Visit note: following cart for a specialist maker

The customer builds handling equipment and sells it through dealers to garden centres, nurseries and small warehouses. He wants a four-wheel battery flatbed robot that walks behind the person picking, so that both hands stay free. He expects 300 a year, at a middle price.

**Load and size**
- 100 kg on a flat, open deck that takes a 600 x 400 mm crate, no higher than 350 mm.
- At most 1,000 mm long, 620 wide and 600 high, to pass narrow doors and park under a packing bench.
- At most 60 kg empty, so that two people can lift it into a van.

**Driving**
- 6 km/h, and 10 degree ramps with full load.
- It must turn round in a 1.2 m aisle and cross 20 mm door sills.
- 36 V, which the dealers' chargers suit; 800 W rated drive power in all.
- At least 5 hours on the level with 80 kg.
- It follows its own operator at 1 to 5 m, also when others walk between.

**Safety**
- It slows for obstacles ahead and stops on contact.
- A stop button within easy reach halts it within 1 m from full speed, loaded, on a dry level floor.
- With power off it stays put on the 10 degree ramp, loaded and facing either way, wet or dry. One person must still be able to roll it aside.
- The load must not slide into the controls. Whatever prevents that takes a 300 N push.
- A 750 N knock on a front corner does no damage.

**Surroundings and service**
- Indoors and under roofs: wet floors, wheel spray, soil and dust, but no rain or hosing.
- Dealers have hand tools and no electronics bench. They must be able to change a complete drive without soldering, and reach fuses and the battery switch with the load aboard.

## Design

**What the ramp and the aisle ask**

I size for 160 kg: the 60 kg limit plus 100 kg of load. On 10 degrees that is 160 x 9.81 x 0.174 = 273 N. Solid tyres add about 30 N of rolling drag, so the cart needs some 300 N at the floor.

Two driven wheels and two castors would be cheaper. But with half the weight on the driven pair, the ramp then asks a grip of 0.35, and castors stall at sills. Four driven wheels ask 0.18. Steered front wheels need linkages, and even turning about the middle of the rear axle the cart would sweep 1.47 m, so I steer by running the two sides at different speeds. The cart then turns about the middle of its wheels, and its furthest point, the bumper's tip, sweeps a circle of 1.03 m.

The price is scrub. Each wheel carries about 400 N on average. At a sideways friction of 0.6 that gives 240 N, and with a 494 mm wheelbase and a 504 mm track, each tyre must push 240 x 494/504 = 235 N. On a 200 mm tyre that is 24 N m per wheel, against 7.6 N m for the ramp.

The 800 W split into four is 200 W each. At 6 km/h the wheel turns at 159 rpm, so 200 W is 12 N m. The ramp is inside the rating and the turn is not, so I set the peak at 33 N m and accept that loaded turns are short. A thermistor watches each winding.

**Two kinds of drive**

Holding the ramp takes 273 N x 0.1 m = 27 N m at the wheels. Spring-applied brakes on the motor shafts gain from the gearing: two of 4 N m behind a 5.67 ratio hold 45 N m. Such a brake is 42 mm long and does not fit inside a wheel beside a motor and gears.

The front drives therefore stand inboard of their mounting plates, with the motor 48 mm from the axle, one mesh of 18 to 102 teeth, and the brake under a cap at the motor's end. The motor gives 2.4 N m, or 13.6 N m at the wheel before losses. A ratio of 9 with the same pinion would need a 131 mm gear, whose case would end about 14 mm above the floor, lower than the sills.

For torque the rear drives need no brake, so they sit in the wheels. A 12-tooth sun drives three planets on fixed pins, and these drive a 108-tooth ring in the hub. With a ratio of 9, a 1.4 N m motor gives 12.6 N m. Its stack is 13 mm long instead of 23, which saves about 200 g of motor. Four offset drives would also work and would leave the dealer one spare to stock instead of two; I traded that for the smaller motors and the free space between the rear wheels, but grip on the ramp overrules it, as the check below shows.

The wheel bearings see weight, scrub and drive together. In front two 6203 stand 44 mm apart, and the outer one takes about 1.2 kN. At the rear a 61818 and a 6202 stand 49 mm apart, and the 6202 takes about 0.8 kN. Both are well below their static ratings, 4.75 and 3.75 kN.

Each axle hangs on one bent S355 plate under the rails. At the top of a front leg, 48 x 8 mm, weight and scrub give 69 N m, or 136 MPa before the welded gusset helps. A rear leg, 68 x 6 mm, gets 75 N m and 185 MPa. S355 yields at 355, but the welds' fatigue in turns has to be worked out. The legs meet the top plate 46 mm ahead of the axle. In a turn, drive and scrub therefore twist a front leg the same way, by 26 N m, and partly cancel at the rear, leaving 7 N m. So the front plate is 8 mm and the rear one 6.

There are no springs. They would add pivots and height, and at 6 km/h on floors I do without. On an uneven floor one wheel will go light, and what that costs in grip and braking must be settled before release.

**Frame, deck and battery**

At 300 a year I avoid press tools. The rails are 35 x 35 x 2 mm tube, sawn and welded. The deck is a separate welded frame of 50 mm deep tube under a 1.5 mm sheet, 720 x 422 mm. The holes where the two meet are drilled after welding, in jigs, so that heat does not spoil the fit. The tray, control box and tower are laser-cut and folded steel, and they and the frames are powder coated.

Drive cases, hub housings and wheel halves are A356 cast in metal dies, with draft on the formed faces and turned seats. Shafts are turned. Pinions, planets and the large front gear are hobbed and their teeth hardened; the ring gear is broached. Each wheel is a rim and a dish that clamp a bought solid tyre, which cannot go flat.

The 36 V, 15 Ah pack lies in a folded tray between the rails, with the contactor and one motor driver for each side. A formed ABS lid on a foam gasket closes it. The breaker and two fuses face down through the tray's floor beside the left rail, and the drivers' two small fuses beside the right one, where a hand reaches them under a loaded deck. On the driver boards those two would lie under deck and lid.

The guard is 20 x 10 x 2 mm tube. A 300 N push puts 150 N on each post, 185 mm above the deck: about 110 MPa, or 220 with the push at one end, against S355's 355. The bar then gives about 3 mm, so it stands 17 mm behind the tower's top. Anything lower than about 170 mm would slide under a bare bar and meet the control box or tower, so a 2 mm plate closes the guard down to the deck. On a 30 mm spot in the plate's middle, 300 N gives about 130 MPa and 1 mm, and the nearest screw head on the tower is 6 mm away. The bumper bar is 25 x 10 mm flat, and 750 N at its tip acts 124 mm beyond the arm: 93 N m over 417 mm³ is 222 MPa. S235 would be almost at yield, so the bar is S355.

**Finding the operator, and stopping**

A camera loses its operator when someone steps between. I use a radio tag and two ranging anchors, 280 mm apart, behind plastic windows because steel would screen them. A laser scanner looks forward from the tower, and a pressure-sensitive edge covers the bumper. The stop button, the edge and a watchdog each open the contactor and set the brakes.

A button on the tower lifts the brakes while it is held. Driving ends at 32 V, which should leave a low pack about half an hour of release. For a dead pack each brake has a latching knob, meant for a level workshop floor.

**Assembly and service**

The frame and deck are welded and coated. The tray is fitted out on the bench and screwed up under the rails. Each drive gets its test run before it is bolted on and plugged into the tray's end wall. Then come the lid, the deck on six screws, the control box with its tower, and last the wheels.

To change a drive, the dealer draws the unscrewed deck back 10 mm, so that the guard's plate clears the tower, lifts it off, cuts the cable ties, pulls the plug and undoes four screws. The tower's hatch, too, opens only with the deck off. A front drive also needs its wheel and hub off, and its brake lead unplugged behind the control box's front panel.

**Check against the note**

- Deck: met. It takes the crate, and its top is 292.5 mm up, of 350 allowed. Were all 981 N on the middle of the shallow bearer, 96 N m over 600 mm³ would be 160 MPa, under S235's 235.
- Size: met, at 880 of 1,000 mm long, 561 of 620 over the hub bolts and 511 of 600 to the top of the stop button.
- Mass: not shown, to be weighed with the changes below. The pieces add up to about 55 of 60 kg, over my own budget of 48 kg, and cables, coating, the boards' components, the new rear drives, edges, scanner and post must share the 5 kg left.
- 6 km/h, 36 V and 800 W: met by the ratings. The dealers' chargers need a four-pin plug that blocks driving while it is in, and must stop at 41 V. Usual ones run to 42 V, so the cart must end the charge itself, to be tested. Ramp: met on paper, 7.6 of 12 N m.
- Aisle: met for room, 1.03 of 1.2 m. Loaded turns run at twice the rated torque, so their heating is to be tested.
- Sills: to be tested. The lowest plates clear the floor by 34 mm, and a wheel climbing alone needs 400 N x 60 mm = 24 N m.
- Endurance: to be tested. I expect about 75 W; 490 Wh of charge, less the brakes' reserve, gives some 6 hours.
- Following at 1 to 5 m, also with people between: to be tested. Bodies weaken the radio, so the bearing from anchors so close together has to be worked out first.
- Obstacles: missed in part. The scanner sees one plane, 378 mm up, and nothing lower. The edge begins about 210 mm up and can absorb a stop only to about 0.3 m/s. Nothing looks behind, so reversing and spot turns are held to 0.3 m/s. A low second scanner must slow the cart to 0.3 m/s before contact, and edges must cover the tail and reach down as far as ramps allow. Where that scanner looks out below the bumper, and how it stays clean of spray, has to be worked out.
- Stopping: to be tested. The brakes alone give 453 N / 160 kg = 2.8 m/s², so about 0.55 m with their delay. The button is only 0.51 m above the floor, so easy reach is missed: a standing operator has to stoop for it. A post that folds below 600 mm must bring it to hand height; its hinge and the lead through it have to be worked out.
- Parking on the ramp: missed when wet and nose up. The brakes hold the torque, but only the front wheels are braked, and nose up they need a grip of about 0.5. Nose down they need 0.3, to be tested when wet. Offset drives must go on the rear axle too: four brakes of 2 N m hold the same 45 N m and need a grip of 0.18 either way, but eat into the 5 kg still free, and their plate, their cables' way and their mass have to be worked out. The model that follows has none of the changes that I still ask for in this list, and must not be released without them.
- Rolling it aside: met straight ahead on the level, against some 30 N of drag, with the supply on and the button held, or with the knobs. Missed for turning it loaded: swinging the tail round the front axle asks 2 x 240 N x 494/664 = 357 N there, so the motors must help. Missed on the ramp, where one person would have to hold 273 N. One lever that springs back must replace the knobs, or a cart freed there runs away, and the motors must let it down at a creep while the button is held. How the lever pulls all the brakes, and what holds the cart when the drivers are blocked, has to be worked out.
- 300 N and 750 N: met on paper for the guard and the bumper bar. The rubber edge in front of the bar is to be tested.
- Load kept off the controls: met on paper. The plate closes the guard from the deck to the bar, and at 300 N neither of them reaches the box or tower.
- Spray and dust: to be tested. Motors and gears are sealed, but the brake caps are open round their knobs, the tray's floor has four cable-tie holes, and the control box is not rainproof. The caps need a seal, and the holes sealer round their ties.
- Service: met with hand tools for drives, breaker and the four fuses in the tray's floor, though a front drive takes longer. The controller's own fuse lies behind the front panel, which comes off with the load aboard.
- Price: not costed; parts prices and the buyer's own figure are still to be asked for.

design.py (build123d, millimetres) builds the pieces and their assembly, and ends with product, the parts list, where each made piece names the folder of its shop programs. Its other words: bodies: what moves as one, the first standing still; joins: how the copies of a body hold; joints: a tree, each at 0 in the pose drawn; stops: copies that meet at the end of a range; couples: gears, screws, belts and cables; rolls: how it runs on the floor; cables: drawn only; order: each copy with the way it comes from, and how far; show: about six seconds of the product at work; along: threaded on before the wire is fixed; carries: the load of its use; yearly: how many are made in a year; spec: the ratings, loads, sizes and flows of such a product; drives: what moves each axis; tools: tool points with their payload. Part 1 of 4:

FILE: design.py
import math
from functools import cache

from build123d import *


# ---------------------------------------------------------------- axles and wheels
# Sizes along a wheel's axis count outward from LEG_Y, the mouth of the rear hub housings.
AXLE_X, AXLE_Z, LEG_Y = 247, 100, 188
DRIVE_ANGLE = 165  # from the axle to the front motor, and to the rear cable outlet
WHEEL_ANGLES = (45, 14, 0, 31)  # front left, front right, rear left, rear right
TYRE_D, TYRE_W, TYRE_MID, TYRE_RING_D = 200, 56, 64, 166
TREADS, TREAD_DEEP, TREAD_WIDE = 18, 3.2, 1.8
RIM_D, RIM_FACE, LIP_T = 128, 89, 3
BEAD_D, BARREL_D, REGISTER_D, REGISTER_L = 116, 111, 112, 2
DISH_BACK = 2 * TYRE_MID - RIM_FACE
HUB_FACE, DISH_T, SPOKE_T = 65, 5, 8
SPLIT = HUB_FACE + DISH_T
BOSS_D, BOSS_FACE, EYE_D = 44, 91, 29
HUB_SPIGOT_D = 42
WHEEL_PCD = 70
RIM_PCD, RIM_SCREW_ANGLE, RIM_BOSS_D, RIM_TAP_DEEP = 100, 104, 9, 12
WINDOW_R, WINDOW_ARC = 50, (18, 92)
WINDOW_HEAD, WINDOW_NECK, WINDOW_FLANK = (40, 107), (25, 97), (30, 53)  # radius, angle
DRAFT = 2

# ---------------------------------------------------------------- motor and gearing, shared by all four drives
STATOR_D, WINDING_H, STATOR_BORE, AIR_GAP, MAGNET_BORE, MAGNET_OVER = 85, 5.5, 63, 0.6, 51, 2
FRONT_IRON, REAR_IRON = 23, 13  # the lengths of the stators' stacks
HALL_T, HALL_R, CORE_D = 1.2, 35, 2  # the sensor board, where its wires leave it, and a phase lead
STATOR_SEAT_D, WINDING_ROOM_D = STATOR_D + 0.05, 82.6  # bonded seat
MODULE, SHIFT, BACKLASH = 0.8, 0.3, 0.05
PINION_TEETH, GEAR_TEETH = 18, 102  # one mesh in front
SUN_TEETH, PLANET_TEETH, RING_TEETH = 12, 48, 108  # three meshes at the rear
FRONT_RATIO, REAR_RATIO = GEAR_TEETH / PINION_TEETH, RING_TEETH / SUN_TEETH
MOTOR_OFFSET = MODULE * (PINION_TEETH + GEAR_TEETH) / 2
PLANET_R = MODULE * (SUN_TEETH + PLANET_TEETH) / 2
PINION_D, SUN_D = (MODULE * (teeth + 2 + 2 * SHIFT) for teeth in (PINION_TEETH, SUN_TEETH))
PINION_NECK_D, SUN_NECK_D, NECK_L = 12.7, 7.9, 8  # the necks let the hob run out
HUB_BORE, FRONT_COLLAR_D, REAR_COLLAR_D, PRESS = 15, 20, 17, 0.03
ROTOR_KEY, HUB_KEYWAY_R = (5, 12, 3), 9.8  # DIN 6885 width, length, sunk
ROTOR_WEB, ROTOR_FLANGE = 12.5, 1.5
B608, B6001, B6202, B6203, B6818, B6903 = (8, 22, 7), (12, 28, 8), (15, 35, 11), (17, 40, 12), (90, 115, 13), (17, 30, 7)  # ISO 15 bore, outside, width; all with two rubber seals and C3 play
K5, H7, CORNER_R = 0.01, 0.012, 0.3  # the ring that turns is tight and the one that stands slides; ISO 582 allows this radius at a shoulder
END_FLOAT = 0.25  # in each wheel's pair of bearings, so that no tolerance preloads them
WAVE_WASHER = (23, 27.6, 0.3, 1.4)  # bore, outside, sheet, fitted height; it holds each rotor toward its gear with 40 N
DOWEL_PRESS, PIN_PRESS = 0.012, 0.016
PLANET_SEAT, PIN_D = B608[1] - 0.01, B608[0] - 0.01  # M7 and g6
ROTOR_SEAT, PINION_SEAT, NOSE_SEAT = B6001[1] + H7, B6903[1] + H7, B6203[1] + H7
HUB_SEAT, RING_SEAT, BARREL_SEAT_D = B6202[1] - 0.01, B6818[1] - 0.015, B6818[0] - 0.02  # M7, M7 and g6
BEARING_LIP_D, BEARING_BOSS_D = 23, 36  # round the rotor's bearings

# ---------------------------------------------------------------- brake, one on each front rotor; heights count from its mounting face
BRAKE_D, BRAKE_L, BRAKE_PCD, BRAKE_ANGLES, BRAKE_LEAD_R = 87, 42.3, 72, (0, 120, 240), 30
BRAKE_BORE, BRAKE_HUB_FLATS, BRAKE_HUB_Z, BRAKE_DISC_D, BRAKE_DISC_Z, BRAKE_SLEEVE_D = 10, 22, (6, 24), 62, (6.1, 12.1), 8
BRAKE_KEY, BRAKE_KEYWAY_R, BRAKE_GROOVE_D, BRAKE_SHAFT_END = (3, 14, 1.8), 6.4, 9.6, 27  # DIN 6885 width, length, sunk; DIN 471
BRAKE_KEY_Z = sum(BRAKE_HUB_Z) / 2
KNOB_D, KNOB_FACE, KNOB_TOP, KNOB_WING, KNOB_TURN = 26, 49.5, 57.5, 6, 90  # the workshop's release
KNOB_STEM_D, KNOB_ROOT, KNOB_PIN = 10, 31, (3, 9, 2.5)  # its stop pin's diameter, radius and height

# ---------------------------------------------------------------- front gear motor
CASE_D, CASE_ROOM_D, CASE_MOUTH, CASE_FLOOR, CASE_BACK = 124, 93, -29, -11, -5
CASE_CHAMFER = 3  # its back clears the gusset's fillet weld, and so lies flat on the leg
NOSE_D, NOSE_END, NOSE_WAIST = 52, 52, 35
PINION_POCKET_D, PINION_RELIEF = 19, (25, 0.6)  # pocket and cover leave 4 of land for the sealant; the relief clears the bearing's inner ring
CASE_PCD, MOUNT_ANGLES, DOWEL_ANGLES = 106, (45, 135, 225, 315), (112, 248)
COVER_ANGLES, INNER_COVER_ANGLES = (90, 160, 200, 270), (-30, 30)  # the last two screws clamp the joint beside the pinion, under the motor
DOWEL_SLIP, DOWEL_DEEP, MOUNT_DEEP, COVER_DEEP = 5.03, 10, 16, 16
WHEEL_BEARINGS = (-4, NOSE_END - B6203[2])
GEAR_Z, GEAR_BOSS_D, GEAR_HOLE_D, GEAR_HOLE_PCD = (-24, -12), 24, 16, 50
SHAFT_D, SHAFT_BODY_D, SHAFT_ENDS, FRONT_HUB_END, WASHER_T = 17, 22, (-27, 92), 78, 4
KEY_W, KEY_L, KEY_SUNK, KEYWAY_R, KEYS_Z = 5, 16, 3, 10.8, (-14, 66)  # DIN 6885
FRONT_FLANGE_D, HUB_BACK = 84, 57
COVER_FACE, COVER_SPIGOT, MOTOR_PILOT_D = CASE_MOUTH - 8, CASE_MOUTH - 10, STATOR_SEAT_D - 0.1
LEAD_ROOM = 7.5  # over the windings, where the cable's cores fan out
FRONT_STACK = COVER_SPIGOT - LEAD_ROOM - WINDING_H - FRONT_IRON
MOTOR_FLOOR, FIN_END, BRAKE_FACE = FRONT_STACK - WINDING_H - 1, -79.5, -90
FRONT_ROTOR_BEARING = FRONT_STACK - MAGNET_OVER - B6001[2]  # at the brake's end; the pinion's lies flush with the cover's spigot
MOTOR_D, MOTOR_CORE_D, FIN_D, FINS, FIN_PITCH, FIN_T, FIN_L, FIN_ROOT_R = 96, 93, 106, 8, 6.8, 2.6, 20, 0.9
LUGS, LUG_PCD, LUG_D = 5, 104, 10
MOTOR_CABLE_D, OUTLET_R, GLAND_D, GLAND_THREAD = 7, 35, 12, 8  # each motor's cable leaves by a gland
CAP_D, CAP_T, CAP_END, CAP_R = 93, 1.2, -138.5, 4
CAP_SCREW_ANGLES, CAP_SCREW_Z, CAP_TAP_DEEP = (36, 180, 324), BRAKE_FACE + 4, 8.5
SPIGOT_D, KNOB_HOLE = CAP_D - 2 * CAP_T - 0.2, KNOB_D + 1
LEAD_GROMMET = (12, 3.2, 16)  # hole, bore, flange; the brake's plug, 9.3 over its corners, passes the hole, and the slit grommet goes on after it

# ---------------------------------------------------------------- rear hub drive
HOUSING_FLANGE_D, HOUSING_FLANGE_T, HOUSING_D, HOUSING_PCD = 128, 12, 96, 112
REAR_STACK, HOUSING_FLOOR, HOUSING_END = 21.5, 28, 37.5
END_COVER_D, END_COVER_T, END_ROOM_D, END_BACK = 101, 3, 84, -10  # the cover's spigot, its room, and the face that lies on the leg
END_PILOT_D, END_FACE, END_RELIEF = 36, -18, 2  # the boss round the bearing centres the drive in the leg
END_PCD, END_ANGLES, END_TAP_DEEP, END_COUNTERBORE = 93, (75, 180, 285), 7.5, (6, 6)  # uneven, so that the cover goes on one way only
GLAND_SLOT = 20  # in each rear leg
REAR_ROTOR_BEARINGS = (-12, 22)
END_FLOOR = REAR_ROTOR_BEARINGS[0] + B6001[2]
PLANET_Z, PLANET_ANGLES = (38, 48), (0, 120, 240)
PILLAR_R, PILLAR_D, PILLAR_ANGLES = 32, 13, (60, 180, 300)
CARRIER_D, CARRIER_Z = 80, (48.5, 54)
RING_BEARING, HUB_BEARING, HUB_WAIST, REAR_HUB_END = 22, 72, 31, 83  # the wheel's bearings lie 49 apart, one on each side of the gears
RING_D, RING_REGISTER_D, RING_PCD, RING_LIP = 108, 102, 96, HUB_BACK + 2.5
SKIRT_D, SKIRT_TOP = 122, DISH_BACK - 0.5
RING_ANGLES, RING_TAP_DEEP = range(15, 360, 60), 12
RING_TEETH_Z = HOUSING_END + 1  # the teeth's ends clear the housing when the wheel is pushed in through its end float

# ---------------------------------------------------------------- chassis
RAIL, RAIL_WALL, RAIL_R, RAIL_Y, RAIL_Z, RAIL_X = 35, 2, 3, 162.5, 218.5, (-392, 399)
RAIL_TOP, RAIL_BOTTOM = RAIL_Z + RAIL / 2, RAIL_Z - RAIL / 2
RAIL_SEAM = (3, 0.2)  # width and depth of the tube's own seam, which is dressed away over the bridges
CROSS_X, CROSS_L = (RAIL_X[0] + RAIL / 2, RAIL_X[1] - RAIL / 2), 2 * RAIL_Y - RAIL
CABLE_Y, ACCESS_D = 122, 12
LOOM_GROMMET = (25, 19, 31)  # hole, bore, flange; the looms' largest plug is 18.2 over its corners
TIE_W, TIE_T, TIE_SPAN, TIE_HOLE, TIE_HOLES = 3.6, 1.2, 7.2, 7, (-6.5, 6.5)
BRAKE_TIE, REAR_TIE, FRONT_TIE = (46, 50), (46, 80), (110, 160)  # x and y on the front bridge, the rear bridge and the tray
BRIDGE_T, BRIDGE_R, LEG_R, LEG_STEP = 6, 9, 66, -16
FRONT_BRIDGE_T, FRONT_BRIDGE_R = 8, 12  # in a turn, drive and scrub twist a front leg the same way, and a rear one opposite ways
BRIDGE_TOP = RAIL_BOTTOM - AXLE_Z
FRONT_LEG_Y, REAR_LEG_Y = LEG_Y + CASE_BACK, LEG_Y + END_BACK - BRIDGE_T  # the legs' inner faces
FRONT_SPAN, REAR_SPAN, LEG_HOLES = (22, 70), (12, 80), ((51, -7), (71, -6))  # the top's edges, ahead of the axle
GUSSET_T, GUSSET_ARCH, GUSSET_TOE = 5, (108, -24), (3, -108)  # heights count from the bridge's underside
PAD_T, PAD_SIZE = 5, (30, 24)
DECK_SCREW_HOLE, RUN_OUT_D = 6, 9  # M5
BUMPER_X, BUMPER_H, BUMPER_Z = (427, 463), 25, 222
BUMPER_KNEE, WING_L, WING_SWEEP = 190, 82.5, 20  # its ends sweep back, and reach over the tyres
BAR_T, BAR_R, BUMPER_SCREW_Y, WING_SCREW = 10, 15, 90, 65
EDGE_SLEEVE = (7, BAR_T + 2)
ARM, ARM_WALL, ARM_Y = (30, 20), 2, 127

# ---------------------------------------------------------------- deck and guard
DECK_REAR, DECK_W, DECK_L, DECK_H, DECK_TUBE, DECK_WALL, DECK_R = -417, 430, 720, 50, 20, 1.5, 2.5
DECK_Z = RAIL_TOP + PAD_T
DECK_TOP, DECK_SIDE_Y, DECK_INSET, DECK_SHEET = DECK_Z + DECK_H, (DECK_W - DECK_TUBE) / 2, 4, 1.5
RIBS_X = (-245, -84, 280)  # the last one's screws come out upward, past the leaning guard
BEARER_X, PLUG_RECESS_D = (RIBS_X[1] + RIBS_X[2]) / 2, 18  # a shallow bearer passes over the tray's lid
GUARD_X, GUARD_L, GUARD_LEAN, GUARD_T, GUARD_WALL, GUARD_R = 318, 246, 6, 10, 2, 3
GUARD_PLATE_T = 2  # at 300 N the bar gives 3 mm and the plate 1, and both stay clear of box and tower
DECK_FRONT = GUARD_X - GUARD_T / 2 / math.cos(math.radians(GUARD_LEAN)) - DECK_H / 2 * math.tan(math.radians(GUARD_LEAN))

# ---------------------------------------------------------------- sheet metal
SHEET, BEND_R, SEAM = 1.5, 1.5, 0.2
BEND = SHEET + BEND_R
BOX_X, BOX_L, BOX_W, BOX_H = 315, 91, 376, 110
BOX_TOP = DECK_Z + BOX_H
BOX_FEET_X, BOX_SCREW_X, BOX_SCREWS_Z, PANEL_FLANGE = (20, 64), 83, (15, 95), 18
BOX_INLETS, BOX_RISER = ((36, -30), (36, 30)), (30, 55)
ANTENNA_Y, ANTENNA_OPENING, ANTENNA_PITCH, WINDOW_SIZE, WINDOW_T = 140, 40, 52, 64, 3
SOCKET_AT = (85, 30)  # charge socket, y and z on the front panel
TOWER_W, TOWER_H, TOWER_BACK, TOWER_LEAN, TOWER_FRONT = 200, 133, -3.5, 3, 41.5
BROW_H, BROW_LEAN, SLOPE_LEAN = 50, 5, 24
NOTCH_X, NOTCH_Z, TOWER_LIP, TOWER_FLANGE = 1.5, 112, 16, 20  # the notch leaves the guard bar 17 mm of room
TOWER_SCREWS_X, TOWER_FOOT_Y = (18, 62), 88
HATCH_SCREWS_Y, HATCH_SCREWS_Z = 91, (34, 100)
STOP_AT, POWER_AT = (22, -45), (20, 55)
RELEASE_AT = (20, 15)  # the button that lifts the brakes while it is held
SCANNER_X, SCANNER_EARS, SCAN_SLOT, SCAN_Z, PANE_T = 40, 48, (140, 18), 27, 2
TRAY_X, TRAY_L, TRAY_W, TRAY_Z, TRAY_SIDE_H = 95, 290, 348, 188.5, 12
TRAY_SCREWS_X, TRAY_SPACER = (-135, 0, 135), 10
TRAY_END_H, TRAY_LIP = RAIL_TOP - TRAY_Z, 20  # the end walls rise between the rails and turn outward, level with their tops
TRAY_INLET_Z, LOOM_Y = 27.5, 30
MOTOR_SOCKET_D, MOTOR_SOCKET_ENDS, MOTOR_SOCKET_BORE, MOTOR_PLUG_END = 19, (-8, 13), 14, 46  # M19 x 1; lengths count from the inside of the tray's wall
LID_SIZE, LID_DOME, LID_H, LID_T, LID_DRAFT = (TRAY_L + 2 * (TRAY_LIP - SHEET), TRAY_W), (289, 300), 28.5, 2, 5
LID_CORNER, LID_CROWN, LID_ROOT, LID_HOLE, LID_SCREW_X = 15, 6, 5, 5, 155.5
GASKET_T, GASKET_OPENING, GASKET_HOLE, LID_WASHER = 3, (294, 298), 9.5, (4.3, 9, 0.8)  # the lid stops on rivet nut and washer, with the foam squeezed by 40 %

# ---------------------------------------------------------------- electrics, placed from the middle of the tray
BATTERY_X, BATTERY_SIZE = -60, (150, 200, 44)
PACK_SOCKET, PACK_SOCKET_Z, PACK_PINS = (20, 30, 16), 24, (13, 5.5)  # its size, its top, and the main pins from the pack's end and middle
FOAM_T, FOAM_FITTED, FOAM_W, FOAM_L, FOAM_R = 5, 3.5, 24, BATTERY_SIZE[1] - 10, 3  # foam lies between the pack and all steel, squeezed by 30 % and wider than the straps
SIDE_PAD_H, SIDE_PAD_Z, SIDE_FITTED = 14, 37.5, 4.2  # on each strap's legs and hook, squeezed less so that they slide over the pack
STRAP_OFFSET, STRAP_W, STRAP_FOOT, STRAP_HOOK, STRAP_STUD_Y = 40, 20, 20, 20, 116
STRAP_INSIDE = (BATTERY_SIZE[0] / 2 + SIDE_FITTED - STRAP_OFFSET, BATTERY_SIZE[1] / 2 + SIDE_FITTED, BATTERY_SIZE[2] + 2 * FOAM_FITTED)  # hook, legs and top
STRAPS_X = (BATTERY_X - STRAP_OFFSET, BATTERY_X + STRAP_OFFSET)
CONTACTOR_X, LUG_Y = 103, 26
# Breaker and fuses face down through the floor, beside the rails and between the wheels, where a hand reaches them with the load aboard
BREAKER_AT, BREAKER_SIZE, BREAKER_WINDOW, BREAKER_SCREWS_X, BREAKER_STUDS_X = (BATTERY_X, 116), (51, 19, 38), (30, 16), (-21, 21), (-17, 17)
FUSES_AT, FUSE_HOLDER_D, FUSE_HOLDER_L, FUSE_TABS_X = ((7, 112), (7, 133), (7, -112), (7, -133)), 12, 26, (-3, 3)  # control, charge, and the precharge of the right and the left driver
BOARD_T, BOARD_R, BOARD_HOLE, STANDOFF_H = 1.6, 3, 3.2, 8
DRIVER_AT, DRIVER_SIZE, DRIVER_HOLES = (80, 88), (110, 96), (100, 86)
DRIVER_PLUGS = {"battery": (0, -38), "motor A": (23, 39), "motor B": (-23, 39), "hall A": (38, -41), "hall B": (-38, -41), "bus": (48, -12)}
CONTROLLER_SIZE, CONTROLLER_HOLES = (160, 80), (150, 70)
CONTROLLER_PLUGS = {"bus right": (-53, 33), "bus left": (-33, 33), "contactor": (-15, 33), "edge": (-2, 33), "supply": (13, 31), "charge": (31, 32), "brake right": (48, 33), "brake left": (62, 33),
                    "anchor right": (-46, -33), "scanner": (-25, -33), "stop": (2, -33), "power": (22, -33), "release": (40, -33), "anchor left": (56, -33)}

CLEAR = {3: 3.4, 4: 4.5, 5: 5.5, 6: 6.6, 8: 9}  # ISO 273 clearance holes
CLINCH_NUT = {3: (4.2, 6.3, 1.5), 4: (5.4, 7.9, 2), 6: (8.7, 11, 4)}  # shank, body, height
RIVET_NUT = (6, 9, 1, 11, 4.5, 4.7)  # M4: hole, head, head height, length, thread, neck
SUNK_HEAD = 2.24  # ISO 10642 head, in diameters
UP = (Align.CENTER, Align.CENTER, Align.MIN)
DOWN = (Align.CENTER, Align.CENTER, Align.MAX)


# ================================================================ helpers
def tan(degrees):
    return math.tan(math.radians(degrees))


def polar(radius, angle):
    return radius * math.cos(math.radians(angle)), radius * math.sin(math.radians(angle))


def circle_of(pcd, angles, z=0):
    return [(*polar(pcd / 2, a), z) for a in angles]


def corners(section):
    """A closed lathe section of (diameter, z) or (diameter, z, edge), where edge is a chamfer, or a radius if negative, as (radius, z, arc that leads there)."""
    points, path = [Vector(p[0] / 2, p[1]) for p in section], []
    for k, (point, given) in enumerate(zip(points, section)):
        if len(given) == 2:
            path.append((point.X, point.Y, 0))
            continue
        back, ahead = (points[k - 1] - point).normalized(), (points[(k + 1) % len(points)] - point).normalized()
        leg = given[2] if given[2] > 0 else -given[2] / tan(back.get_angle(ahead) / 2)
        start, end = point + back * leg, point + ahead * leg
        path += [(start.X, start.Y, 0), (end.X, end.Y, 0 if given[2] > 0 else math.copysign(given[2], ahead.cross(back).Z))]
    return path


def section_sketch(section):
    path = corners(section)
    with BuildSketch(Plane.XZ) as sketch:
        with BuildLine():
            for start, end in zip(path, path[1:] + path[:1]):
                if end[2]:
                    RadiusArc(start[:2], end[:2], -end[2])
                else:
                    Line(start[:2], end[:2])
        make_face()
    return sketch.sketch


def gear_sketch(teeth, shift, backlash=BACKLASH, addendum=1.0, dedendum=1.25):
    """Involute teeth of 20 degrees, the first one on +x."""
    pitch = MODULE * teeth / 2
    base, tip, root = pitch * math.cos(math.radians(20)), pitch + MODULE * (addendum + shift), pitch - MODULE * (dedendum - shift)
    involute = lambda r: math.sqrt((r / base) ** 2 - 1) - math.acos(base / r)
    thickness = MODULE * (math.pi / 2 + 2 * shift * tan(20)) - backlash
    half = lambda r: math.degrees(thickness / 2 / pitch + involute(pitch) - involute(max(r, base)))
    foot = max(base, root)
    flank = (foot, (foot + tip) / 2, tip)
    with BuildLine() as tooth:
        for side in (-1, 1):
            ThreePointArc(*[polar(r, side * half(r)) for r in flank])
            if foot > root:
                Line(polar(root, side * half(root)), polar(foot, side * half(foot)))
        RadiusArc(polar(tip, -half(tip)), polar(tip, half(tip)), -tip)
        RadiusArc(polar(root, half(root)), polar(root, 360 / teeth - half(root)), -root)
    with BuildSketch() as sketch:
        add(Face(Wire([edge.rotate(Axis.Z, 360 * k / teeth) for k in range(teeth) for edge in tooth.wire().edges()])))
    return sketch.sketch


def tooth_gaps(teeth, shift, low, high):
    """What the hob takes from a blank between two heights."""
    with BuildPart() as gaps:
        with BuildSketch(Plane.XY.offset(low)):
            Circle(MODULE * (teeth / 2 + 3))
            add(gear_sketch(teeth, shift, addendum=1.1), mode=Mode.SUBTRACT)
        extrude(amount=high - low)
    return gaps.part


def tube(width, height, wall, radius, start, end, start_cut=(0, 0), end_cut=(0, 0)):
    """Hollow section along x, width along y; each cut is a mitre (over y) and a bevel (over z)."""
    with BuildPart() as bar:
        with BuildSketch(Plane.YZ.offset(start - width - height)):
            RectangleRounded(width, height, radius)
            RectangleRounded(width - 2 * wall, height - 2 * wall, radius - wall, mode=Mode.SUBTRACT)
        extrude(amount=end - start + 2 * (width + height))
        for x, (mitre, bevel), keep in ((start, start_cut, Keep.TOP), (end, end_cut, Keep.BOTTOM)):
            split(bisect_by=Plane((x, 0, 0), z_dir=(1, -tan(mitre), -tan(bevel))), keep=keep)
    return bar.part


def flange(at, out, up, width, height, wider=0, thick=SHEET, radius=BEND_R):
    """A square bend and its leg. at: middle of the edge where the flat ends, on the outer face; out: away from the flat; up: the way it folds."""
    with BuildPart() as leg:
        side = Plane(at, x_dir=out, z_dir=Vector(out).cross(Vector(up)))
        with BuildSketch(side):
            with Locations((0, radius + thick)):
                Circle(radius + thick)
                Circle(radius, mode=Mode.SUBTRACT)
            Rectangle(radius + thick, radius + thick, align=(Align.MIN, Align.MIN), mode=Mode.INTERSECT)
        extrude(amount=width / 2, both=True)
        if height > radius + thick:
            with BuildSketch(side):
                with Locations((radius, radius + thick)):
                    Rectangle(thick, height - radius - thick, align=(Align.MIN, Align.MIN))
            extrude(amount=width / 2 + wider, both=True)
    return leg.part


def bores(diameter, places, along, length):
    """Round bars to cut holes with, from each place along a direction."""
    with BuildPart() as bars:
        with Locations(*[Plane(p, z_dir=along).location for p in places]):
            Cylinder(diameter / 2, length, align=UP)
    return bars.part


def keyway(crown, middle, width=KEY_W, length=KEY_L, sunk=KEY_SUNK):
    """DIN 6885 keyway on the +x side of a shaft."""
    with BuildPart() as slot:
        with BuildSketch(Plane.YZ.offset(crown - sunk)):
            with Locations((0, middle)):
                SlotOverall(length, width, rotation=90)
        extrude(amount=sunk + 1)
    return slot.part


def turned(section):
    with BuildPart() as piece:
        revolve(section_sketch(section), Axis.Z)
    return piece.part


# ================================================================ wheel
BEAD = RIM_FACE - LIP_T - TYRE_MID
TYRE_BORE, TYRE_BEAD = BEAD_D - 2.5, BEAD + 0.5  # as sold: it is stretched onto the rim and squeezed between the lips
TYRE_HALF = [(TYRE_BORE, TYRE_BEAD), (RIM_D + 0.6, TYRE_BEAD), (RIM_D + 2, BEAD + LIP_T + 0.5), (150, TYRE_W / 2, -30), (TYRE_RING_D - 2, TYRE_W / 2 - 0.6), (TYRE_RING_D - 1, TYRE_W / 2 - 1.4),
             (TYRE_RING_D + 1, TYRE_W / 2 - 1.4), (TYRE_RING_D + 2, TYRE_W / 2 - 0.6), (TYRE_D - 3, TYRE_W / 2 - 4, -15), (TYRE_D, 5)]
TYRE_SECTION = [(p[0], TYRE_MID + p[1], *p[2:]) for p in TYRE_HALF] + [(p[0], TYRE_MID - p[1], *p[2:]) for p in TYRE_HALF[::-1]]


def make_tyre():
    with BuildPart() as grooves:  # a chevron on the shoulder and a sipe toward the crown; both run out at their ends
        with BuildSketch(Plane((TYRE_D / 2 - 4, 0, TYRE_MID + 21.4), x_dir=(0, 1, 0), z_dir=(1, 0, 0.8))):
            with BuildLine():
                FilletPolyline((-13, 13), (4, -9), (9, 13), radius=4)
                offset(amount=TREAD_WIDE / 2, side=Side.BOTH)
            make_face()
        extrude(amount=TREAD_DEEP, both=True)
        with BuildSketch(Plane((TYRE_D / 2 - 1, 0, TYRE_MID + 14), x_dir=(0, 1, 0), z_dir=(1, 0, 0.1))):
            with Locations((15, -3)):
                SlotOverall(24, TREAD_WIDE, rotation=115)
        extrude(amount=TREAD_DEEP, both=True)
    inner = grooves.part.rotate(Axis((0, 0, TYRE_MID), (1, 0, 0)), 180)
    with BuildPart() as tyre:
        revolve(section_sketch(TYRE_SECTION), Axis.Z)
        with PolarLocations(0, TREADS):
            add([grooves.part, inner], mode=Mode.SUBTRACT)
    return tyre.part


SPOKE_BACK = RIM_FACE - SPOKE_T
RIM_SECTION = [(EYE_D, BOSS_FACE, 1), (BOSS_D - 4, BOSS_FACE), (BOSS_D, RIM_FACE), (RIM_D, RIM_FACE, 1.2), (RIM_D, RIM_FACE - LIP_T), (BEAD_D, RIM_FACE - LIP_T, -0.5), (BEAD_D, SPLIT + REGISTER_L),
               (REGISTER_D - 0.12, SPLIT + REGISTER_L), (REGISTER_D - 0.12, SPLIT, 0.4), (105.4, SPLIT), (104.6, SPOKE_BACK, -1.5), (HUB_SPIGOT_D + 1, SPOKE_BACK), (HUB_SPIGOT_D + 1, REAR_HUB_END + 2.5, -0.5), (EYE_D, REAR_HUB_END + 2.5)]
RIM_SCREWS = [RIM_SCREW_ANGLE + 90 * k for k in range(4)]


def spoke_window(z):
    """One window at height z; the draft widens it toward the back."""
    grow = (RIM_FACE - z) * tan(DRAFT)
    tip, heel = polar(WINDOW_R + grow, WINDOW_ARC[0] - 3 * grow), polar(WINDOW_R + grow, WINDOW_ARC[1] + 1.5 * grow)
    head, neck, flank = (polar(r + out * grow, a + turn * grow) for (r, a), out, turn in ((WINDOW_HEAD, 0.8, 1.8), (WINDOW_NECK, -1, 1), (WINDOW_FLANK, -1, -1)))
    with BuildSketch(Plane.XY.offset(z)) as window:
        with BuildLine():
            RadiusArc(tip, heel, -WINDOW_R - grow)
            ThreePointArc(heel, head, neck)
            ThreePointArc(neck, flank, tip)
        make_face()
        fillet(window.vertices().sort_by_distance((*tip, 0))[0], 1 + grow)
        fillet([window.vertices().sort_by_distance((*p, 0))[0] for p in (heel, neck)], 4 + grow)
    return window.sketch


def cast_rim(section):
    """The rim with the windows and bosses that the die forms."""
    with BuildPart() as window:
        loft([spoke_window(RIM_FACE + 4), spoke_window(SPLIT - 2)], ruled=True)
    with BuildPart() as boss:
        for z in (min(p[1] for p in section), SPOKE_BACK + 1):
            radius = RIM_BOSS_D / 2 + (z - SPLIT) * tan(DRAFT)
            with BuildSketch(Plane.XY.offset(z)):
                with Locations((RIM_PCD / 2, 0)):
                    Circle(radius)
                    Rectangle(4, 2 * radius, align=(Align.MIN, Align.CENTER))
        loft(ruled=True)
    with BuildPart() as rim:
        revolve(section_sketch(section), Axis.Z)
        with PolarLocations(0, 4, RIM_SCREW_ANGLE):
            add(boss.part)
        with PolarLocations(0, 4):
            add(window.part, mode=Mode.SUBTRACT)
    return rim.part


def make_rim():
    with BuildPart() as rim:
        add(cast_rim(RIM_SECTION))
        add(bores(4, circle_of(RIM_PCD, RIM_SCREWS, SPLIT), (0, 0, 1), RIM_TAP_DEEP), mode=Mode.SUBTRACT)  # M4
    return rim.part


DISH_SECTION = [(HUB_SPIGOT_D, SPLIT, 0.5), (REGISTER_D, SPLIT), (REGISTER_D, SPLIT + REGISTER_L - 0.2, 0.3), (BEAD_D, SPLIT + REGISTER_L - 0.2, 0.5), (BEAD_D, DISH_BACK + LIP_T, -0.5), (RIM_D, DISH_BACK + LIP_T),
                (RIM_D, DISH_BACK, 1), (BARREL_D, DISH_BACK, 0.5), (BARREL_D, HUB_FACE, -0.5), (HUB_SPIGOT_D, HUB_FACE, 0.5)]
WHEEL_SCREWS = (0, 90, 180, 270)


def make_dish():
    with BuildPart() as dish:
        revolve(section_sketch(DISH_SECTION), Axis.Z)
        with Locations(*circle_of(WHEEL_PCD, WHEEL_SCREWS, SPLIT)):
            Hole(CLEAR[6] / 2)
        with Locations(*[Location(p, (180, 0, 0)) for p in circle_of(RIM_PCD, RIM_SCREWS, HUB_FACE)]):
            CounterSinkHole(CLEAR[4] / 2, 2 * SUNK_HEAD, DISH_T, 90)
    return dish.part


# ================================================================ rotors, front and rear
def hub_ends(iron):
    """Where a rotor hub's bore begins and ends, from the stack's seat."""
    face = iron + MAGNET_OVER + ROTOR_FLANGE
    return face - ROTOR_WEB, face


def rotor_hub_section(iron):
    web, face = hub_ends(iron)
    return [(HUB_BORE, face, 0.5), (MAGNET_BORE + 4, face, 0.3), (MAGNET_BORE + 4, face - ROTOR_FLANGE), (MAGNET_BORE - 0.04, face - ROTOR_FLANGE), (MAGNET_BORE - 0.04, -MAGNET_OVER, 0.5),
            (BEARING_BOSS_D + 8, -MAGNET_OVER, 0.5), (BEARING_BOSS_D + 8, web, -1), (HUB_BORE, web, 0.5)]


def rotor_hub(iron):
    with BuildPart() as hub:
        revolve(section_sketch(rotor_hub_section(iron)), Axis.Z)
        Box(HUB_KEYWAY_R, ROTOR_KEY[0], 200, align=(Align.MIN, Align.CENTER, Align.CENTER), mode=Mode.SUBTRACT)
    return hub.part


def make_front_rotor_hub():
    return rotor_hub(FRONT_IRON)


def make_rotor_hub():
    return rotor_hub(REAR_IRON)


JOURNAL_D, PINION_JOURNAL_D, BRAKE_SHAFT_D = B6001[0] + K5, B6903[0] + K5, BRAKE_BORE - 0.01
FRONT_PINION_Z = (GEAR_Z[0] + 0.5, GEAR_Z[1] + 0.2)
PINION_NECK, SUN_NECK = (FRONT_PINION_Z[0] - NECK_L, FRONT_PINION_Z[0]), (PLANET_Z[0] - NECK_L, PLANET_Z[0])
FRONT_COLLAR, REAR_COLLAR = FRONT_STACK + hub_ends(FRONT_IRON)[1], REAR_STACK - hub_ends(REAR_IRON)[0]
ROTOR_KEYS_Z = [collar - ROTOR_KEY[1] / 2 - 0.6 for collar in (FRONT_COLLAR, REAR_COLLAR)]


def brake_groove(face):
    """DIN 471 diameter and ends of the groove behind a brake's hub."""
    return BRAKE_GROOVE_D, face - BRAKE_HUB_Z[1] - 1.1, face - BRAKE_HUB_Z[1]


def rotor_tail(collar, bearing):
    """A rotor shaft's section from its collar inward: the hub's seat and the bearing's journal."""
    seat, journal = collar - ROTOR_WEB - 1, bearing + B6001[2]
    return [(HUB_BORE + PRESS, collar, -0.5), (HUB_BORE + PRESS, seat), (HUB_BORE - 0.2, seat - 0.5), (HUB_BORE - 0.2, journal), (JOURNAL_D, journal, -CORNER_R), (JOURNAL_D, bearing - 0.5), (B6001[0] - 0.2, bearing - 1.5)]


def brake_seat(face):
    """The brake's hub lies between a shoulder and a circlip."""
    groove, low, high = brake_groove(face)
    shoulder, end = face - BRAKE_HUB_Z[0], face - BRAKE_SHAFT_END
    return [(B6001[0] - 0.2, shoulder), (BRAKE_SHAFT_D, shoulder, -0.4), (BRAKE_SHAFT_D, high), (groove, high), (groove, low), (BRAKE_SHAFT_D, low), (BRAKE_SHAFT_D, end, 0.5), (0, end)]


FRONT_ROTOR_SECTION = [(0, FRONT_PINION_Z[1]), (PINION_D, FRONT_PINION_Z[1], 0.4), (PINION_D, PINION_NECK[1]), (PINION_NECK_D, PINION_NECK[1], -1), (PINION_NECK_D, PINION_NECK[0], -1), (PINION_JOURNAL_D, PINION_NECK[0], 0.4),
                       (PINION_JOURNAL_D, COVER_SPIGOT, -CORNER_R), (FRONT_COLLAR_D, COVER_SPIGOT), (FRONT_COLLAR_D, FRONT_COLLAR), *rotor_tail(FRONT_COLLAR, FRONT_ROTOR_BEARING), *brake_seat(BRAKE_FACE)]


def make_front_rotor_shaft():
    with BuildPart() as shaft:
        revolve(section_sketch(FRONT_ROTOR_SECTION), Axis.Z)
        add(tooth_gaps(PINION_TEETH, SHIFT, FRONT_PINION_Z[0] - 1, FRONT_PINION_Z[1]), mode=Mode.SUBTRACT)
        add(keyway(BRAKE_BORE / 2, BRAKE_FACE - BRAKE_KEY_Z, *BRAKE_KEY), mode=Mode.SUBTRACT)
        add(keyway(HUB_BORE / 2, ROTOR_KEYS_Z[0], *ROTOR_KEY), mode=Mode.SUBTRACT)
    return shaft.part


REAR_ROTOR_SECTION = [(0, PLANET_Z[1]), (SUN_D, PLANET_Z[1], 0.4), (SUN_D, SUN_NECK[1]), (SUN_NECK_D, SUN_NECK[1], -1), (SUN_NECK_D, SUN_NECK[0], -1), (JOURNAL_D, SUN_NECK[0], 0.4),
                      (JOURNAL_D, REAR_ROTOR_BEARINGS[1], -CORNER_R), (REAR_COLLAR_D, REAR_ROTOR_BEARINGS[1]), (REAR_COLLAR_D, REAR_COLLAR), *rotor_tail(REAR_COLLAR, REAR_ROTOR_BEARINGS[0]), (0, REAR_ROTOR_BEARINGS[0] - 1.5)]


def make_rear_rotor_shaft():
    with BuildPart() as shaft:
        revolve(section_sketch(REAR_ROTOR_SECTION), Axis.Z)
        add(tooth_gaps(SUN_TEETH, SHIFT, PLANET_Z[0] - 1, PLANET_Z[1]), mode=Mode.SUBTRACT)
        add(keyway(HUB_BORE / 2, ROTOR_KEYS_Z[1], *ROTOR_KEY), mode=Mode.SUBTRACT)
    return shaft.part


# ================================================================ front gear motor
CASE_SECTION = [(NOSE_SEAT, NOSE_END, 0.5), (NOSE_D - 3.4, NOSE_END), (NOSE_D - 0.1, CASE_BACK + FRONT_BRIDGE_T + 1), (NOSE_D - 0.1, CASE_BACK), (CASE_D, CASE_BACK, CASE_CHAMFER), (CASE_D, CASE_MOUTH, 0.5), (CASE_ROOM_D, CASE_MOUTH, 0.5), (CASE_ROOM_D, CASE_FLOOR, -0.8),
                (NOSE_SEAT, CASE_FLOOR, 0.5), (NOSE_SEAT, WHEEL_BEARINGS[0] + B6203[2] + END_FLOAT), (NOSE_WAIST, WHEEL_BEARINGS[0] + B6203[2] + END_FLOAT), (NOSE_WAIST, WHEEL_BEARINGS[1]), (NOSE_SEAT, WHEEL_BEARINGS[1])]


def make_gear_case():
    """It is packed with grease, and its mouth is closed with flange sealant."""
    with BuildPart() as case:
        revolve(section_sketch(CASE_SECTION), Axis.Z)
        add(bores(PINION_POCKET_D, [(MOTOR_OFFSET, 0, CASE_MOUTH)], (0, 0, 1), CASE_FLOOR - CASE_MOUTH), mode=Mode.SUBTRACT)
        add(bores(6, circle_of(CASE_PCD, MOUNT_ANGLES, CASE_BACK), (0, 0, -1), MOUNT_DEEP), mode=Mode.SUBTRACT)  # M6
        add(bores(5, circle_of(CASE_PCD, COVER_ANGLES + INNER_COVER_ANGLES, CASE_MOUTH), (0, 0, 1), COVER_DEEP), mode=Mode.SUBTRACT)  # M5
        add(bores(5 - DOWEL_PRESS, circle_of(CASE_PCD, DOWEL_ANGLES, CASE_MOUTH), (0, 0, 1), DOWEL_DEEP), mode=Mode.SUBTRACT)  # ISO 2338 dowels
    return case.part


LUG_ANGLES = [360 * k / LUGS for k in range(LUGS)]
LUG_PLACES = [(MOTOR_OFFSET + x, y) for x, y, _ in circle_of(LUG_PCD, LUG_ANGLES)]


def gear_cover_outline():
    with BuildSketch() as outline:
        Circle(CASE_D / 2)
        with Locations((MOTOR_OFFSET, 0)):
            Circle(LUG_PCD / 2)
        with Locations(*LUG_PLACES):
            Circle(LUG_D / 2 + 1)
        fillet(outline.vertices().filter_by(lambda v: abs(v.Y) > 1), 3)
    return outline.sketch


def make_gear_cover():
    lip = COVER_SPIGOT + B6903[2]
    with BuildPart() as cover:
        extrude(Pos(0, 0, COVER_FACE) * gear_cover_outline(), CASE_MOUTH - COVER_FACE, dir=(0, 0, 1))
        with Locations((MOTOR_OFFSET, 0, 0)):
            add(turned([(0, COVER_FACE), (MOTOR_PILOT_D, COVER_FACE), (MOTOR_PILOT_D, COVER_SPIGOT, 0.4), (0, COVER_SPIGOT)]))
            add(turned([(0, CASE_MOUTH), (PINION_POCKET_D, CASE_MOUTH), (PINION_POCKET_D, lip + PINION_RELIEF[1]), (PINION_RELIEF[0], lip + PINION_RELIEF[1]), (PINION_RELIEF[0], lip), (PINION_SEAT, lip),
                        (PINION_SEAT, COVER_SPIGOT + 0.4), (PINION_SEAT + 0.8, COVER_SPIGOT), (0, COVER_SPIGOT)]), mode=Mode.SUBTRACT)
        with Locations((MOTOR_OFFSET + OUTLET_R, 0)):
            Hole(GLAND_D / 2)  # M12 x 1.5
        with Locations(*LUG_PLACES):
            Hole(4 / 2)  # M4
        with Locations(*circle_of(CASE_PCD, COVER_ANGLES + INNER_COVER_ANGLES)):
            Hole(CLEAR[5] / 2)
        with Locations(*circle_of(CASE_PCD, DOWEL_ANGLES)):
            Hole(DOWEL_SLIP / 2)
    return cover.part


MOTOR_BOSS, MOTOR_LIP = FRONT_ROTOR_BEARING + B6001[2] - 0.5, FRONT_ROTOR_BEARING - WAVE_WASHER[3]
MOTOR_SECTION = [(STATOR_SEAT_D, COVER_FACE, 0.5), (MOTOR_CORE_D, COVER_FACE), (MOTOR_CORE_D, FIN_END), (SPIGOT_D, FIN_END), (SPIGOT_D, BRAKE_FACE, 0.5), (BEARING_LIP_D, BRAKE_FACE),
                 (BEARING_LIP_D, MOTOR_LIP), (ROTOR_SEAT, MOTOR_LIP), (ROTOR_SEAT, MOTOR_BOSS, 0.4), (BEARING_BOSS_D, MOTOR_BOSS), (BEARING_BOSS_D + 0.6, MOTOR_FLOOR, -1.5),
                 (WINDING_ROOM_D, MOTOR_FLOOR, -0.8), (WINDING_ROOM_D, FRONT_STACK), (STATOR_SEAT_D, FRONT_STACK)]


def motor_outline(z, finned):
    """Barrel, lugs and fins at one height; the draft widens them toward the mouth."""
    lean, step = (z - COVER_FACE + FIN_L) * tan(1.2), 0.2 * finned
    barrel, lug = MOTOR_D / 2 + (z - COVER_FACE) * tan(1.5) + step - 0.2, LUG_D / 2 + 0.2 + (z - FIN_END) * tan(1.2) + step
    with BuildSketch(Plane.XY.offset(z)) as outline:
        Circle(barrel)
        with PolarLocations(LUG_PCD / 2, LUGS):
            Circle(lug)
            Rectangle(8, 2 * lug, align=(Align.MAX, Align.CENTER))
        for a in LUG_ANGLES * finned:
            with PolarLocations(FIN_D / 2 - 8, FINS, a + 180 / LUGS - FIN_PITCH * (FINS - 1) / 2, FIN_PITCH * FINS):
                Rectangle(7.6 + lean, FIN_T + 2 * lean, align=(Align.MIN, Align.CENTER))
        fillet(outline.vertices().filter_by(lambda v: math.isclose(math.hypot(v.X, v.Y), barrel)), FIN_ROOT_R)
    return outline.sketch


def cast_motor_housing(section, stock=0):
    """The housing with the fins and lugs that the die forms; stock stands on the faces that are turned."""
    with BuildPart() as housing:
        for ends, finned in (((COVER_FACE + stock, COVER_FACE - FIN_L), True), ((COVER_FACE - FIN_L, FIN_END - stock), False)):
            loft([motor_outline(z, finned) for z in ends], ruled=True)
        Cylinder(MOTOR_CORE_D / 2 - 1, 400, mode=Mode.SUBTRACT)
        revolve(section_sketch(section), Axis.Z)
    return housing.part


def make_motor_housing():
    with BuildPart() as housing:
        add(cast_motor_housing(MOTOR_SECTION))
        with Locations(*circle_of(LUG_PCD, LUG_ANGLES)):
            Hole(CLEAR[4] / 2, 100)
        add(bores(4, circle_of(BRAKE_PCD, BRAKE_ANGLES, BRAKE_FACE), (0, 0, 1), MOTOR_FLOOR - BRAKE_FACE), mode=Mode.SUBTRACT)  # M4
        for a in CAP_SCREW_ANGLES:
            add(bores(3, [(*polar(SPIGOT_D / 2, a), CAP_SCREW_Z)], (*polar(-1, a), 0), CAP_TAP_DEEP), mode=Mode.SUBTRACT)  # M3
    return housing.part


CAP_SECTION = [(0, CAP_END), (CAP_D, CAP_END, -CAP_R), (CAP_D, FIN_END - 0.2), (CAP_D - 2 * CAP_T, FIN_END - 0.2), (CAP_D - 2 * CAP_T, CAP_END + CAP_T, CAP_T - CAP_R), (0, CAP_END + CAP_T)]


def make_brake_cap():
    with BuildPart() as cap:
        revolve(section_sketch(CAP_SECTION), Axis.Z)
        for a in CAP_SCREW_ANGLES:
            add(bores(CLEAR[3], [(*polar(CAP_D / 2 + 1, a), CAP_SCREW_Z)], (*polar(-1, a), 0), 5), mode=Mode.SUBTRACT)
        add(bores(LEAD_GROMMET[0], [(-BRAKE_LEAD_R, 0, CAP_END)], (0, 0, 1), CAP_T), mode=Mode.SUBTRACT)  # in line with the brake's lead
        add(bores(KNOB_HOLE, [(0, 0, CAP_END)], (0, 0, 1), CAP_T), mode=Mode.SUBTRACT)
    return cap.part


CIRCLIP_GROOVE = (16.2, GEAR_Z[0] - 1.1, GEAR_Z[0])  # DIN 471
SHAFT_SHOULDER = FRONT_HUB_END - 0.5
WHEEL_SHAFT_SECTION = [(0, SHAFT_ENDS[1]), (8, SHAFT_ENDS[1], 0.8), (8, SHAFT_SHOULDER + 2.5), (6.2, SHAFT_SHOULDER + 2.5), (6.2, SHAFT_SHOULDER), (SHAFT_D - 0.02, SHAFT_SHOULDER, 0.5), (SHAFT_D - 0.02, NOSE_END + 1), (SHAFT_D + K5, NOSE_END),
                       (SHAFT_D + K5, WHEEL_BEARINGS[1]), (SHAFT_BODY_D, WHEEL_BEARINGS[1], 0.3), (SHAFT_BODY_D, WHEEL_BEARINGS[0] + B6203[2], 0.3), (SHAFT_D + K5, WHEEL_BEARINGS[0] + B6203[2]), (SHAFT_D + K5, WHEEL_BEARINGS[0]),
                       (SHAFT_D - 0.02, WHEEL_BEARINGS[0] - 1), (SHAFT_D - 0.02, CIRCLIP_GROOVE[2]), (CIRCLIP_GROOVE[0], CIRCLIP_GROOVE[2]), CIRCLIP_GROOVE[:2], (SHAFT_D - 0.02, CIRCLIP_GROOVE[1]), (SHAFT_D - 0.02, SHAFT_ENDS[0], 0.5), (0, SHAFT_ENDS[0])]


def make_wheel_shaft():
    with BuildPart() as shaft:
        revolve(section_sketch(WHEEL_SHAFT_SECTION), Axis.Z)
        for z in KEYS_Z:
            add(keyway(SHAFT_D / 2, z), mode=Mode.SUBTRACT)
    return shaft.part


GEAR_D = MODULE * (GEAR_TEETH + 2 - 2 * SHIFT)
GEAR_SECTION = [(SHAFT_D, WHEEL_BEARINGS[0], 0.4), (GEAR_BOSS_D, WHEEL_BEARINGS[0], 0.4), (GEAR_BOSS_D, GEAR_Z[1], -1), (GEAR_D, GEAR_Z[1], 0.4), (GEAR_D, GEAR_Z[0], 0.4), (SHAFT_D, GEAR_Z[0], 0.4)]
GEAR_HOLES = range(30, 360, 60)


def make_spur_gear():
    """Its teeth are induction hardened for the peaks of turning on the spot."""
    with BuildPart() as gear:
        revolve(section_sketch(GEAR_SECTION), Axis.Z)
        add(tooth_gaps(GEAR_TEETH, -SHIFT, *GEAR_Z), mode=Mode.SUBTRACT)
        Box(KEYWAY_R, KEY_W, 200, align=(Align.MIN, Align.CENTER, Align.CENTER), mode=Mode.SUBTRACT)
        with Locations(*circle_of(GEAR_HOLE_PCD, GEAR_HOLES)):
            Hole(GEAR_HOLE_D / 2, 100)
    return gear.part

FRONT_HUB_SECTION = [(SHAFT_D, FRONT_HUB_END, 0.4), (HUB_SPIGOT_D - 0.06, FRONT_HUB_END, 1), (HUB_SPIGOT_D - 0.06, HUB_FACE, -0.4), (FRONT_FLANGE_D, HUB_FACE, 0.5), (FRONT_FLANGE_D, HUB_BACK, 0.5),
                     (GEAR_BOSS_D, HUB_BACK, -1), (GEAR_BOSS_D, NOSE_END, 0.4), (SHAFT_D, NOSE_END, 0.4)]


def make_front_hub():
    with BuildPart() as hub:
        revolve(section_sketch(FRONT_HUB_SECTION), Axis.Z)
        Box(KEYWAY_R, KEY_W, 200, align=(Align.MIN, Align.CENTER, Align.CENTER), mode=Mode.SUBTRACT)
        with Locations(*circle_of(WHEEL_PCD, WHEEL_SCREWS)):
            Hole(6 / 2, 100)  # M6
    return hub.part


# ================================================================ rear hub drive
HOUSING_BOSS = REAR_ROTOR_BEARINGS[1] + 0.5
HOUSING_SECTION = [(BEARING_LIP_D, HOUSING_END), (BARREL_SEAT_D, HOUSING_END, 1), (BARREL_SEAT_D, RING_BEARING, -0.4), (HOUSING_D, RING_BEARING, 0.3), (HOUSING_D, HOUSING_FLANGE_T, -1), (HOUSING_FLANGE_D, HOUSING_FLANGE_T, 1), (HOUSING_FLANGE_D, 0, 0.5), (END_COVER_D, 0, 0.4), (END_COVER_D, END_COVER_T),
                   (STATOR_SEAT_D, END_COVER_T, 0.5), (STATOR_SEAT_D, REAR_STACK), (WINDING_ROOM_D, REAR_STACK), (WINDING_ROOM_D, HOUSING_FLOOR, -0.8), (BEARING_BOSS_D + 0.8, HOUSING_FLOOR, -1), (BEARING_BOSS_D, HOUSING_BOSS),
                   (ROTOR_SEAT, HOUSING_BOSS, 0.4), (ROTOR_SEAT, REAR_ROTOR_BEARINGS[1] + B6001[2]), (BEARING_LIP_D, REAR_ROTOR_BEARINGS[1] + B6001[2])]


def make_hub_housing():
    with BuildPart() as housing:
        revolve(section_sketch(HOUSING_SECTION), Axis.Z)
        with Locations(*circle_of(HOUSING_PCD, MOUNT_ANGLES)):
            Hole(6 / 2, 100)  # M6
        add(bores(3, circle_of(END_PCD, END_ANGLES, END_COVER_T), (0, 0, 1), END_TAP_DEEP), mode=Mode.SUBTRACT)  # M3
        add(bores(B608[0], circle_of(2 * PLANET_R, PLANET_ANGLES, HOUSING_END), (0, 0, -1), HOUSING_END - HOUSING_FLOOR), mode=Mode.SUBTRACT)
        add(bores(6, circle_of(2 * PILLAR_R, PILLAR_ANGLES, HOUSING_END), (0, 0, -1), HOUSING_END - HOUSING_FLOOR), mode=Mode.SUBTRACT)  # M6
    return housing.part


END_LIP = REAR_ROTOR_BEARINGS[0] - WAVE_WASHER[3]
END_COVER_SECTION = [(END_ROOM_D, END_COVER_T - SEAM, 0.5), (END_COVER_D - 0.1, END_COVER_T - SEAM, 0.4), (END_COVER_D - 0.1, 0), (HOUSING_FLANGE_D, 0, 0.5), (HOUSING_FLANGE_D, END_BACK, 0.5),
                     (END_PILOT_D, END_BACK), (END_PILOT_D, END_FACE, 0.8), (0, END_FACE), (0, END_LIP - END_RELIEF), (BEARING_LIP_D, END_LIP - END_RELIEF),
                     (BEARING_LIP_D, END_LIP), (ROTOR_SEAT, END_LIP), (ROTOR_SEAT, END_FLOOR, 0.4), (END_ROOM_D, END_FLOOR, -0.8)]


def make_end_cover():
    """It shuts the motor, on flange sealant, and lies between housing and leg."""
    with BuildPart() as cover:
        revolve(section_sketch(END_COVER_SECTION), Axis.Z)
        with Locations((OUTLET_R, 0)):
            Hole(GLAND_D / 2)  # M12 x 1.5
        with Locations(*circle_of(HOUSING_PCD, MOUNT_ANGLES)):
            Hole(CLEAR[6] / 2)
        with Locations(*[Location(p, (180, 0, 0)) for p in circle_of(END_PCD, END_ANGLES, END_BACK)]):
            CounterBoreHole(CLEAR[3] / 2, END_COUNTERBORE[0] / 2, END_COUNTERBORE[1])
    return cover.part


PLANET_BEARING = PLANET_Z[1] - B608[2]
PLANET_D = MODULE * (PLANET_TEETH + 2 - 2 * SHIFT)
PLANET_SECTION = [(PLANET_SEAT, PLANET_Z[1], 0.4), (PLANET_D, PLANET_Z[1], 0.4), (PLANET_D, PLANET_Z[0], 0.4), (19, PLANET_Z[0]), (19, PLANET_BEARING), (PLANET_SEAT, PLANET_BEARING)]


def make_planet():
    with BuildPart() as planet:
        revolve(section_sketch(PLANET_SECTION), Axis.Z)
        add(tooth_gaps(PLANET_TEETH, -SHIFT, *PLANET_Z), mode=Mode.SUBTRACT)
    return planet.part


PIN_SECTION = [(0, CARRIER_Z[1] - 0.5), (B608[0] - 0.03, CARRIER_Z[1] - 0.5, 0.5), (B608[0] - 0.03, PLANET_Z[1] + 0.4), (PIN_D, PLANET_Z[1]), (PIN_D, PLANET_BEARING), (11, PLANET_BEARING), (11, HOUSING_END),
               (B608[0] + PIN_PRESS, HOUSING_END), (B608[0] + PIN_PRESS, HOUSING_FLOOR + 0.5, 0.4), (0, HOUSING_FLOOR + 0.5)]


def make_planet_pin():
    return turned(PIN_SECTION)


PILLAR_SECTION = [(CLEAR[6], CARRIER_Z[0]), (PILLAR_D, CARRIER_Z[0], 0.3), (PILLAR_D, HOUSING_END, 0.3), (CLEAR[6], HOUSING_END)]


def make_pillar():
    return turned(PILLAR_SECTION)


STUB_END, STUB_THREAD = REAR_HUB_END - 0.3, 18
STUB_SECTION = [(0, STUB_END), (B6202[0], STUB_END, 0.5), (B6202[0], HUB_BEARING, -0.4), (20.5, HUB_BEARING), (20.5, CARRIER_Z[1], -3), (CARRIER_D, CARRIER_Z[1], 0.5), (CARRIER_D, CARRIER_Z[0], 0.5), (0, CARRIER_Z[0])]


def make_stub_axle():
    with BuildPart() as axle:
        revolve(section_sketch(STUB_SECTION), Axis.Z)
        add(bores(8, [(0, 0, STUB_END)], (0, 0, -1), STUB_THREAD), mode=Mode.SUBTRACT)  # M8
        with Locations(*circle_of(2 * PLANET_R, PLANET_ANGLES)):
            Hole(B608[0] / 2, 100)
        with Locations(*circle_of(2 * PILLAR_R, PILLAR_ANGLES, CARRIER_Z[1])):
            CounterSinkHole(CLEAR[6] / 2, 3 * SUNK_HEAD, CARRIER_Z[1] - CARRIER_Z[0], 90)
    return axle.part


REAR_HUB_SECTION = [(HUB_SEAT, REAR_HUB_END, 0.4), (HUB_SPIGOT_D - 0.06, REAR_HUB_END, 0.8), (HUB_SPIGOT_D - 0.06, HUB_FACE, -0.4), (RING_D, HUB_FACE, 0.5), (RING_D, RING_LIP + 0.3), (RING_REGISTER_D - 0.12, RING_LIP + 0.3),
                    (RING_REGISTER_D - 0.12, HUB_BACK, 0.5), (HUB_WAIST, HUB_BACK, 0.4), (HUB_WAIST, HUB_BEARING), (HUB_SEAT, HUB_BEARING)]


def make_rear_hub():
    with BuildPart() as hub:
        revolve(section_sketch(REAR_HUB_SECTION), Axis.Z)
        with Locations(*circle_of(WHEEL_PCD, WHEEL_SCREWS)):
            Hole(6 / 2, 100)  # M6
        with Locations(*circle_of(RING_PCD, RING_ANGLES, HUB_FACE)):
            CounterSinkHole(CLEAR[3] / 2, 1.5 * SUNK_HEAD, HUB_FACE - HUB_BACK, 90)
    return hub.part


RING_BORE, RING_SHOULDER = MODULE * (RING_TEETH - 2 - 2 * SHIFT), RING_BEARING + B6818[2] + END_FLOAT
RING_SECTION = [(RING_REGISTER_D, RING_LIP, 0.3), (RING_D, RING_LIP, 0.3), (RING_D, SKIRT_TOP, -0.8), (SKIRT_D, SKIRT_TOP, 0.5), (SKIRT_D, RING_BEARING, 0.5), (RING_SEAT, RING_BEARING, 0.5), (RING_SEAT, RING_SHOULDER),
                (RING_SEAT - 5, RING_SHOULDER), (RING_SEAT - 5, RING_SHOULDER + 0.5), (B6818[0] + 2, RING_SHOULDER + 0.5), (B6818[0] + 2, RING_TEETH_Z), (RING_BORE, RING_TEETH_Z, 0.3), (RING_BORE, HUB_BACK), (RING_REGISTER_D, HUB_BACK)]
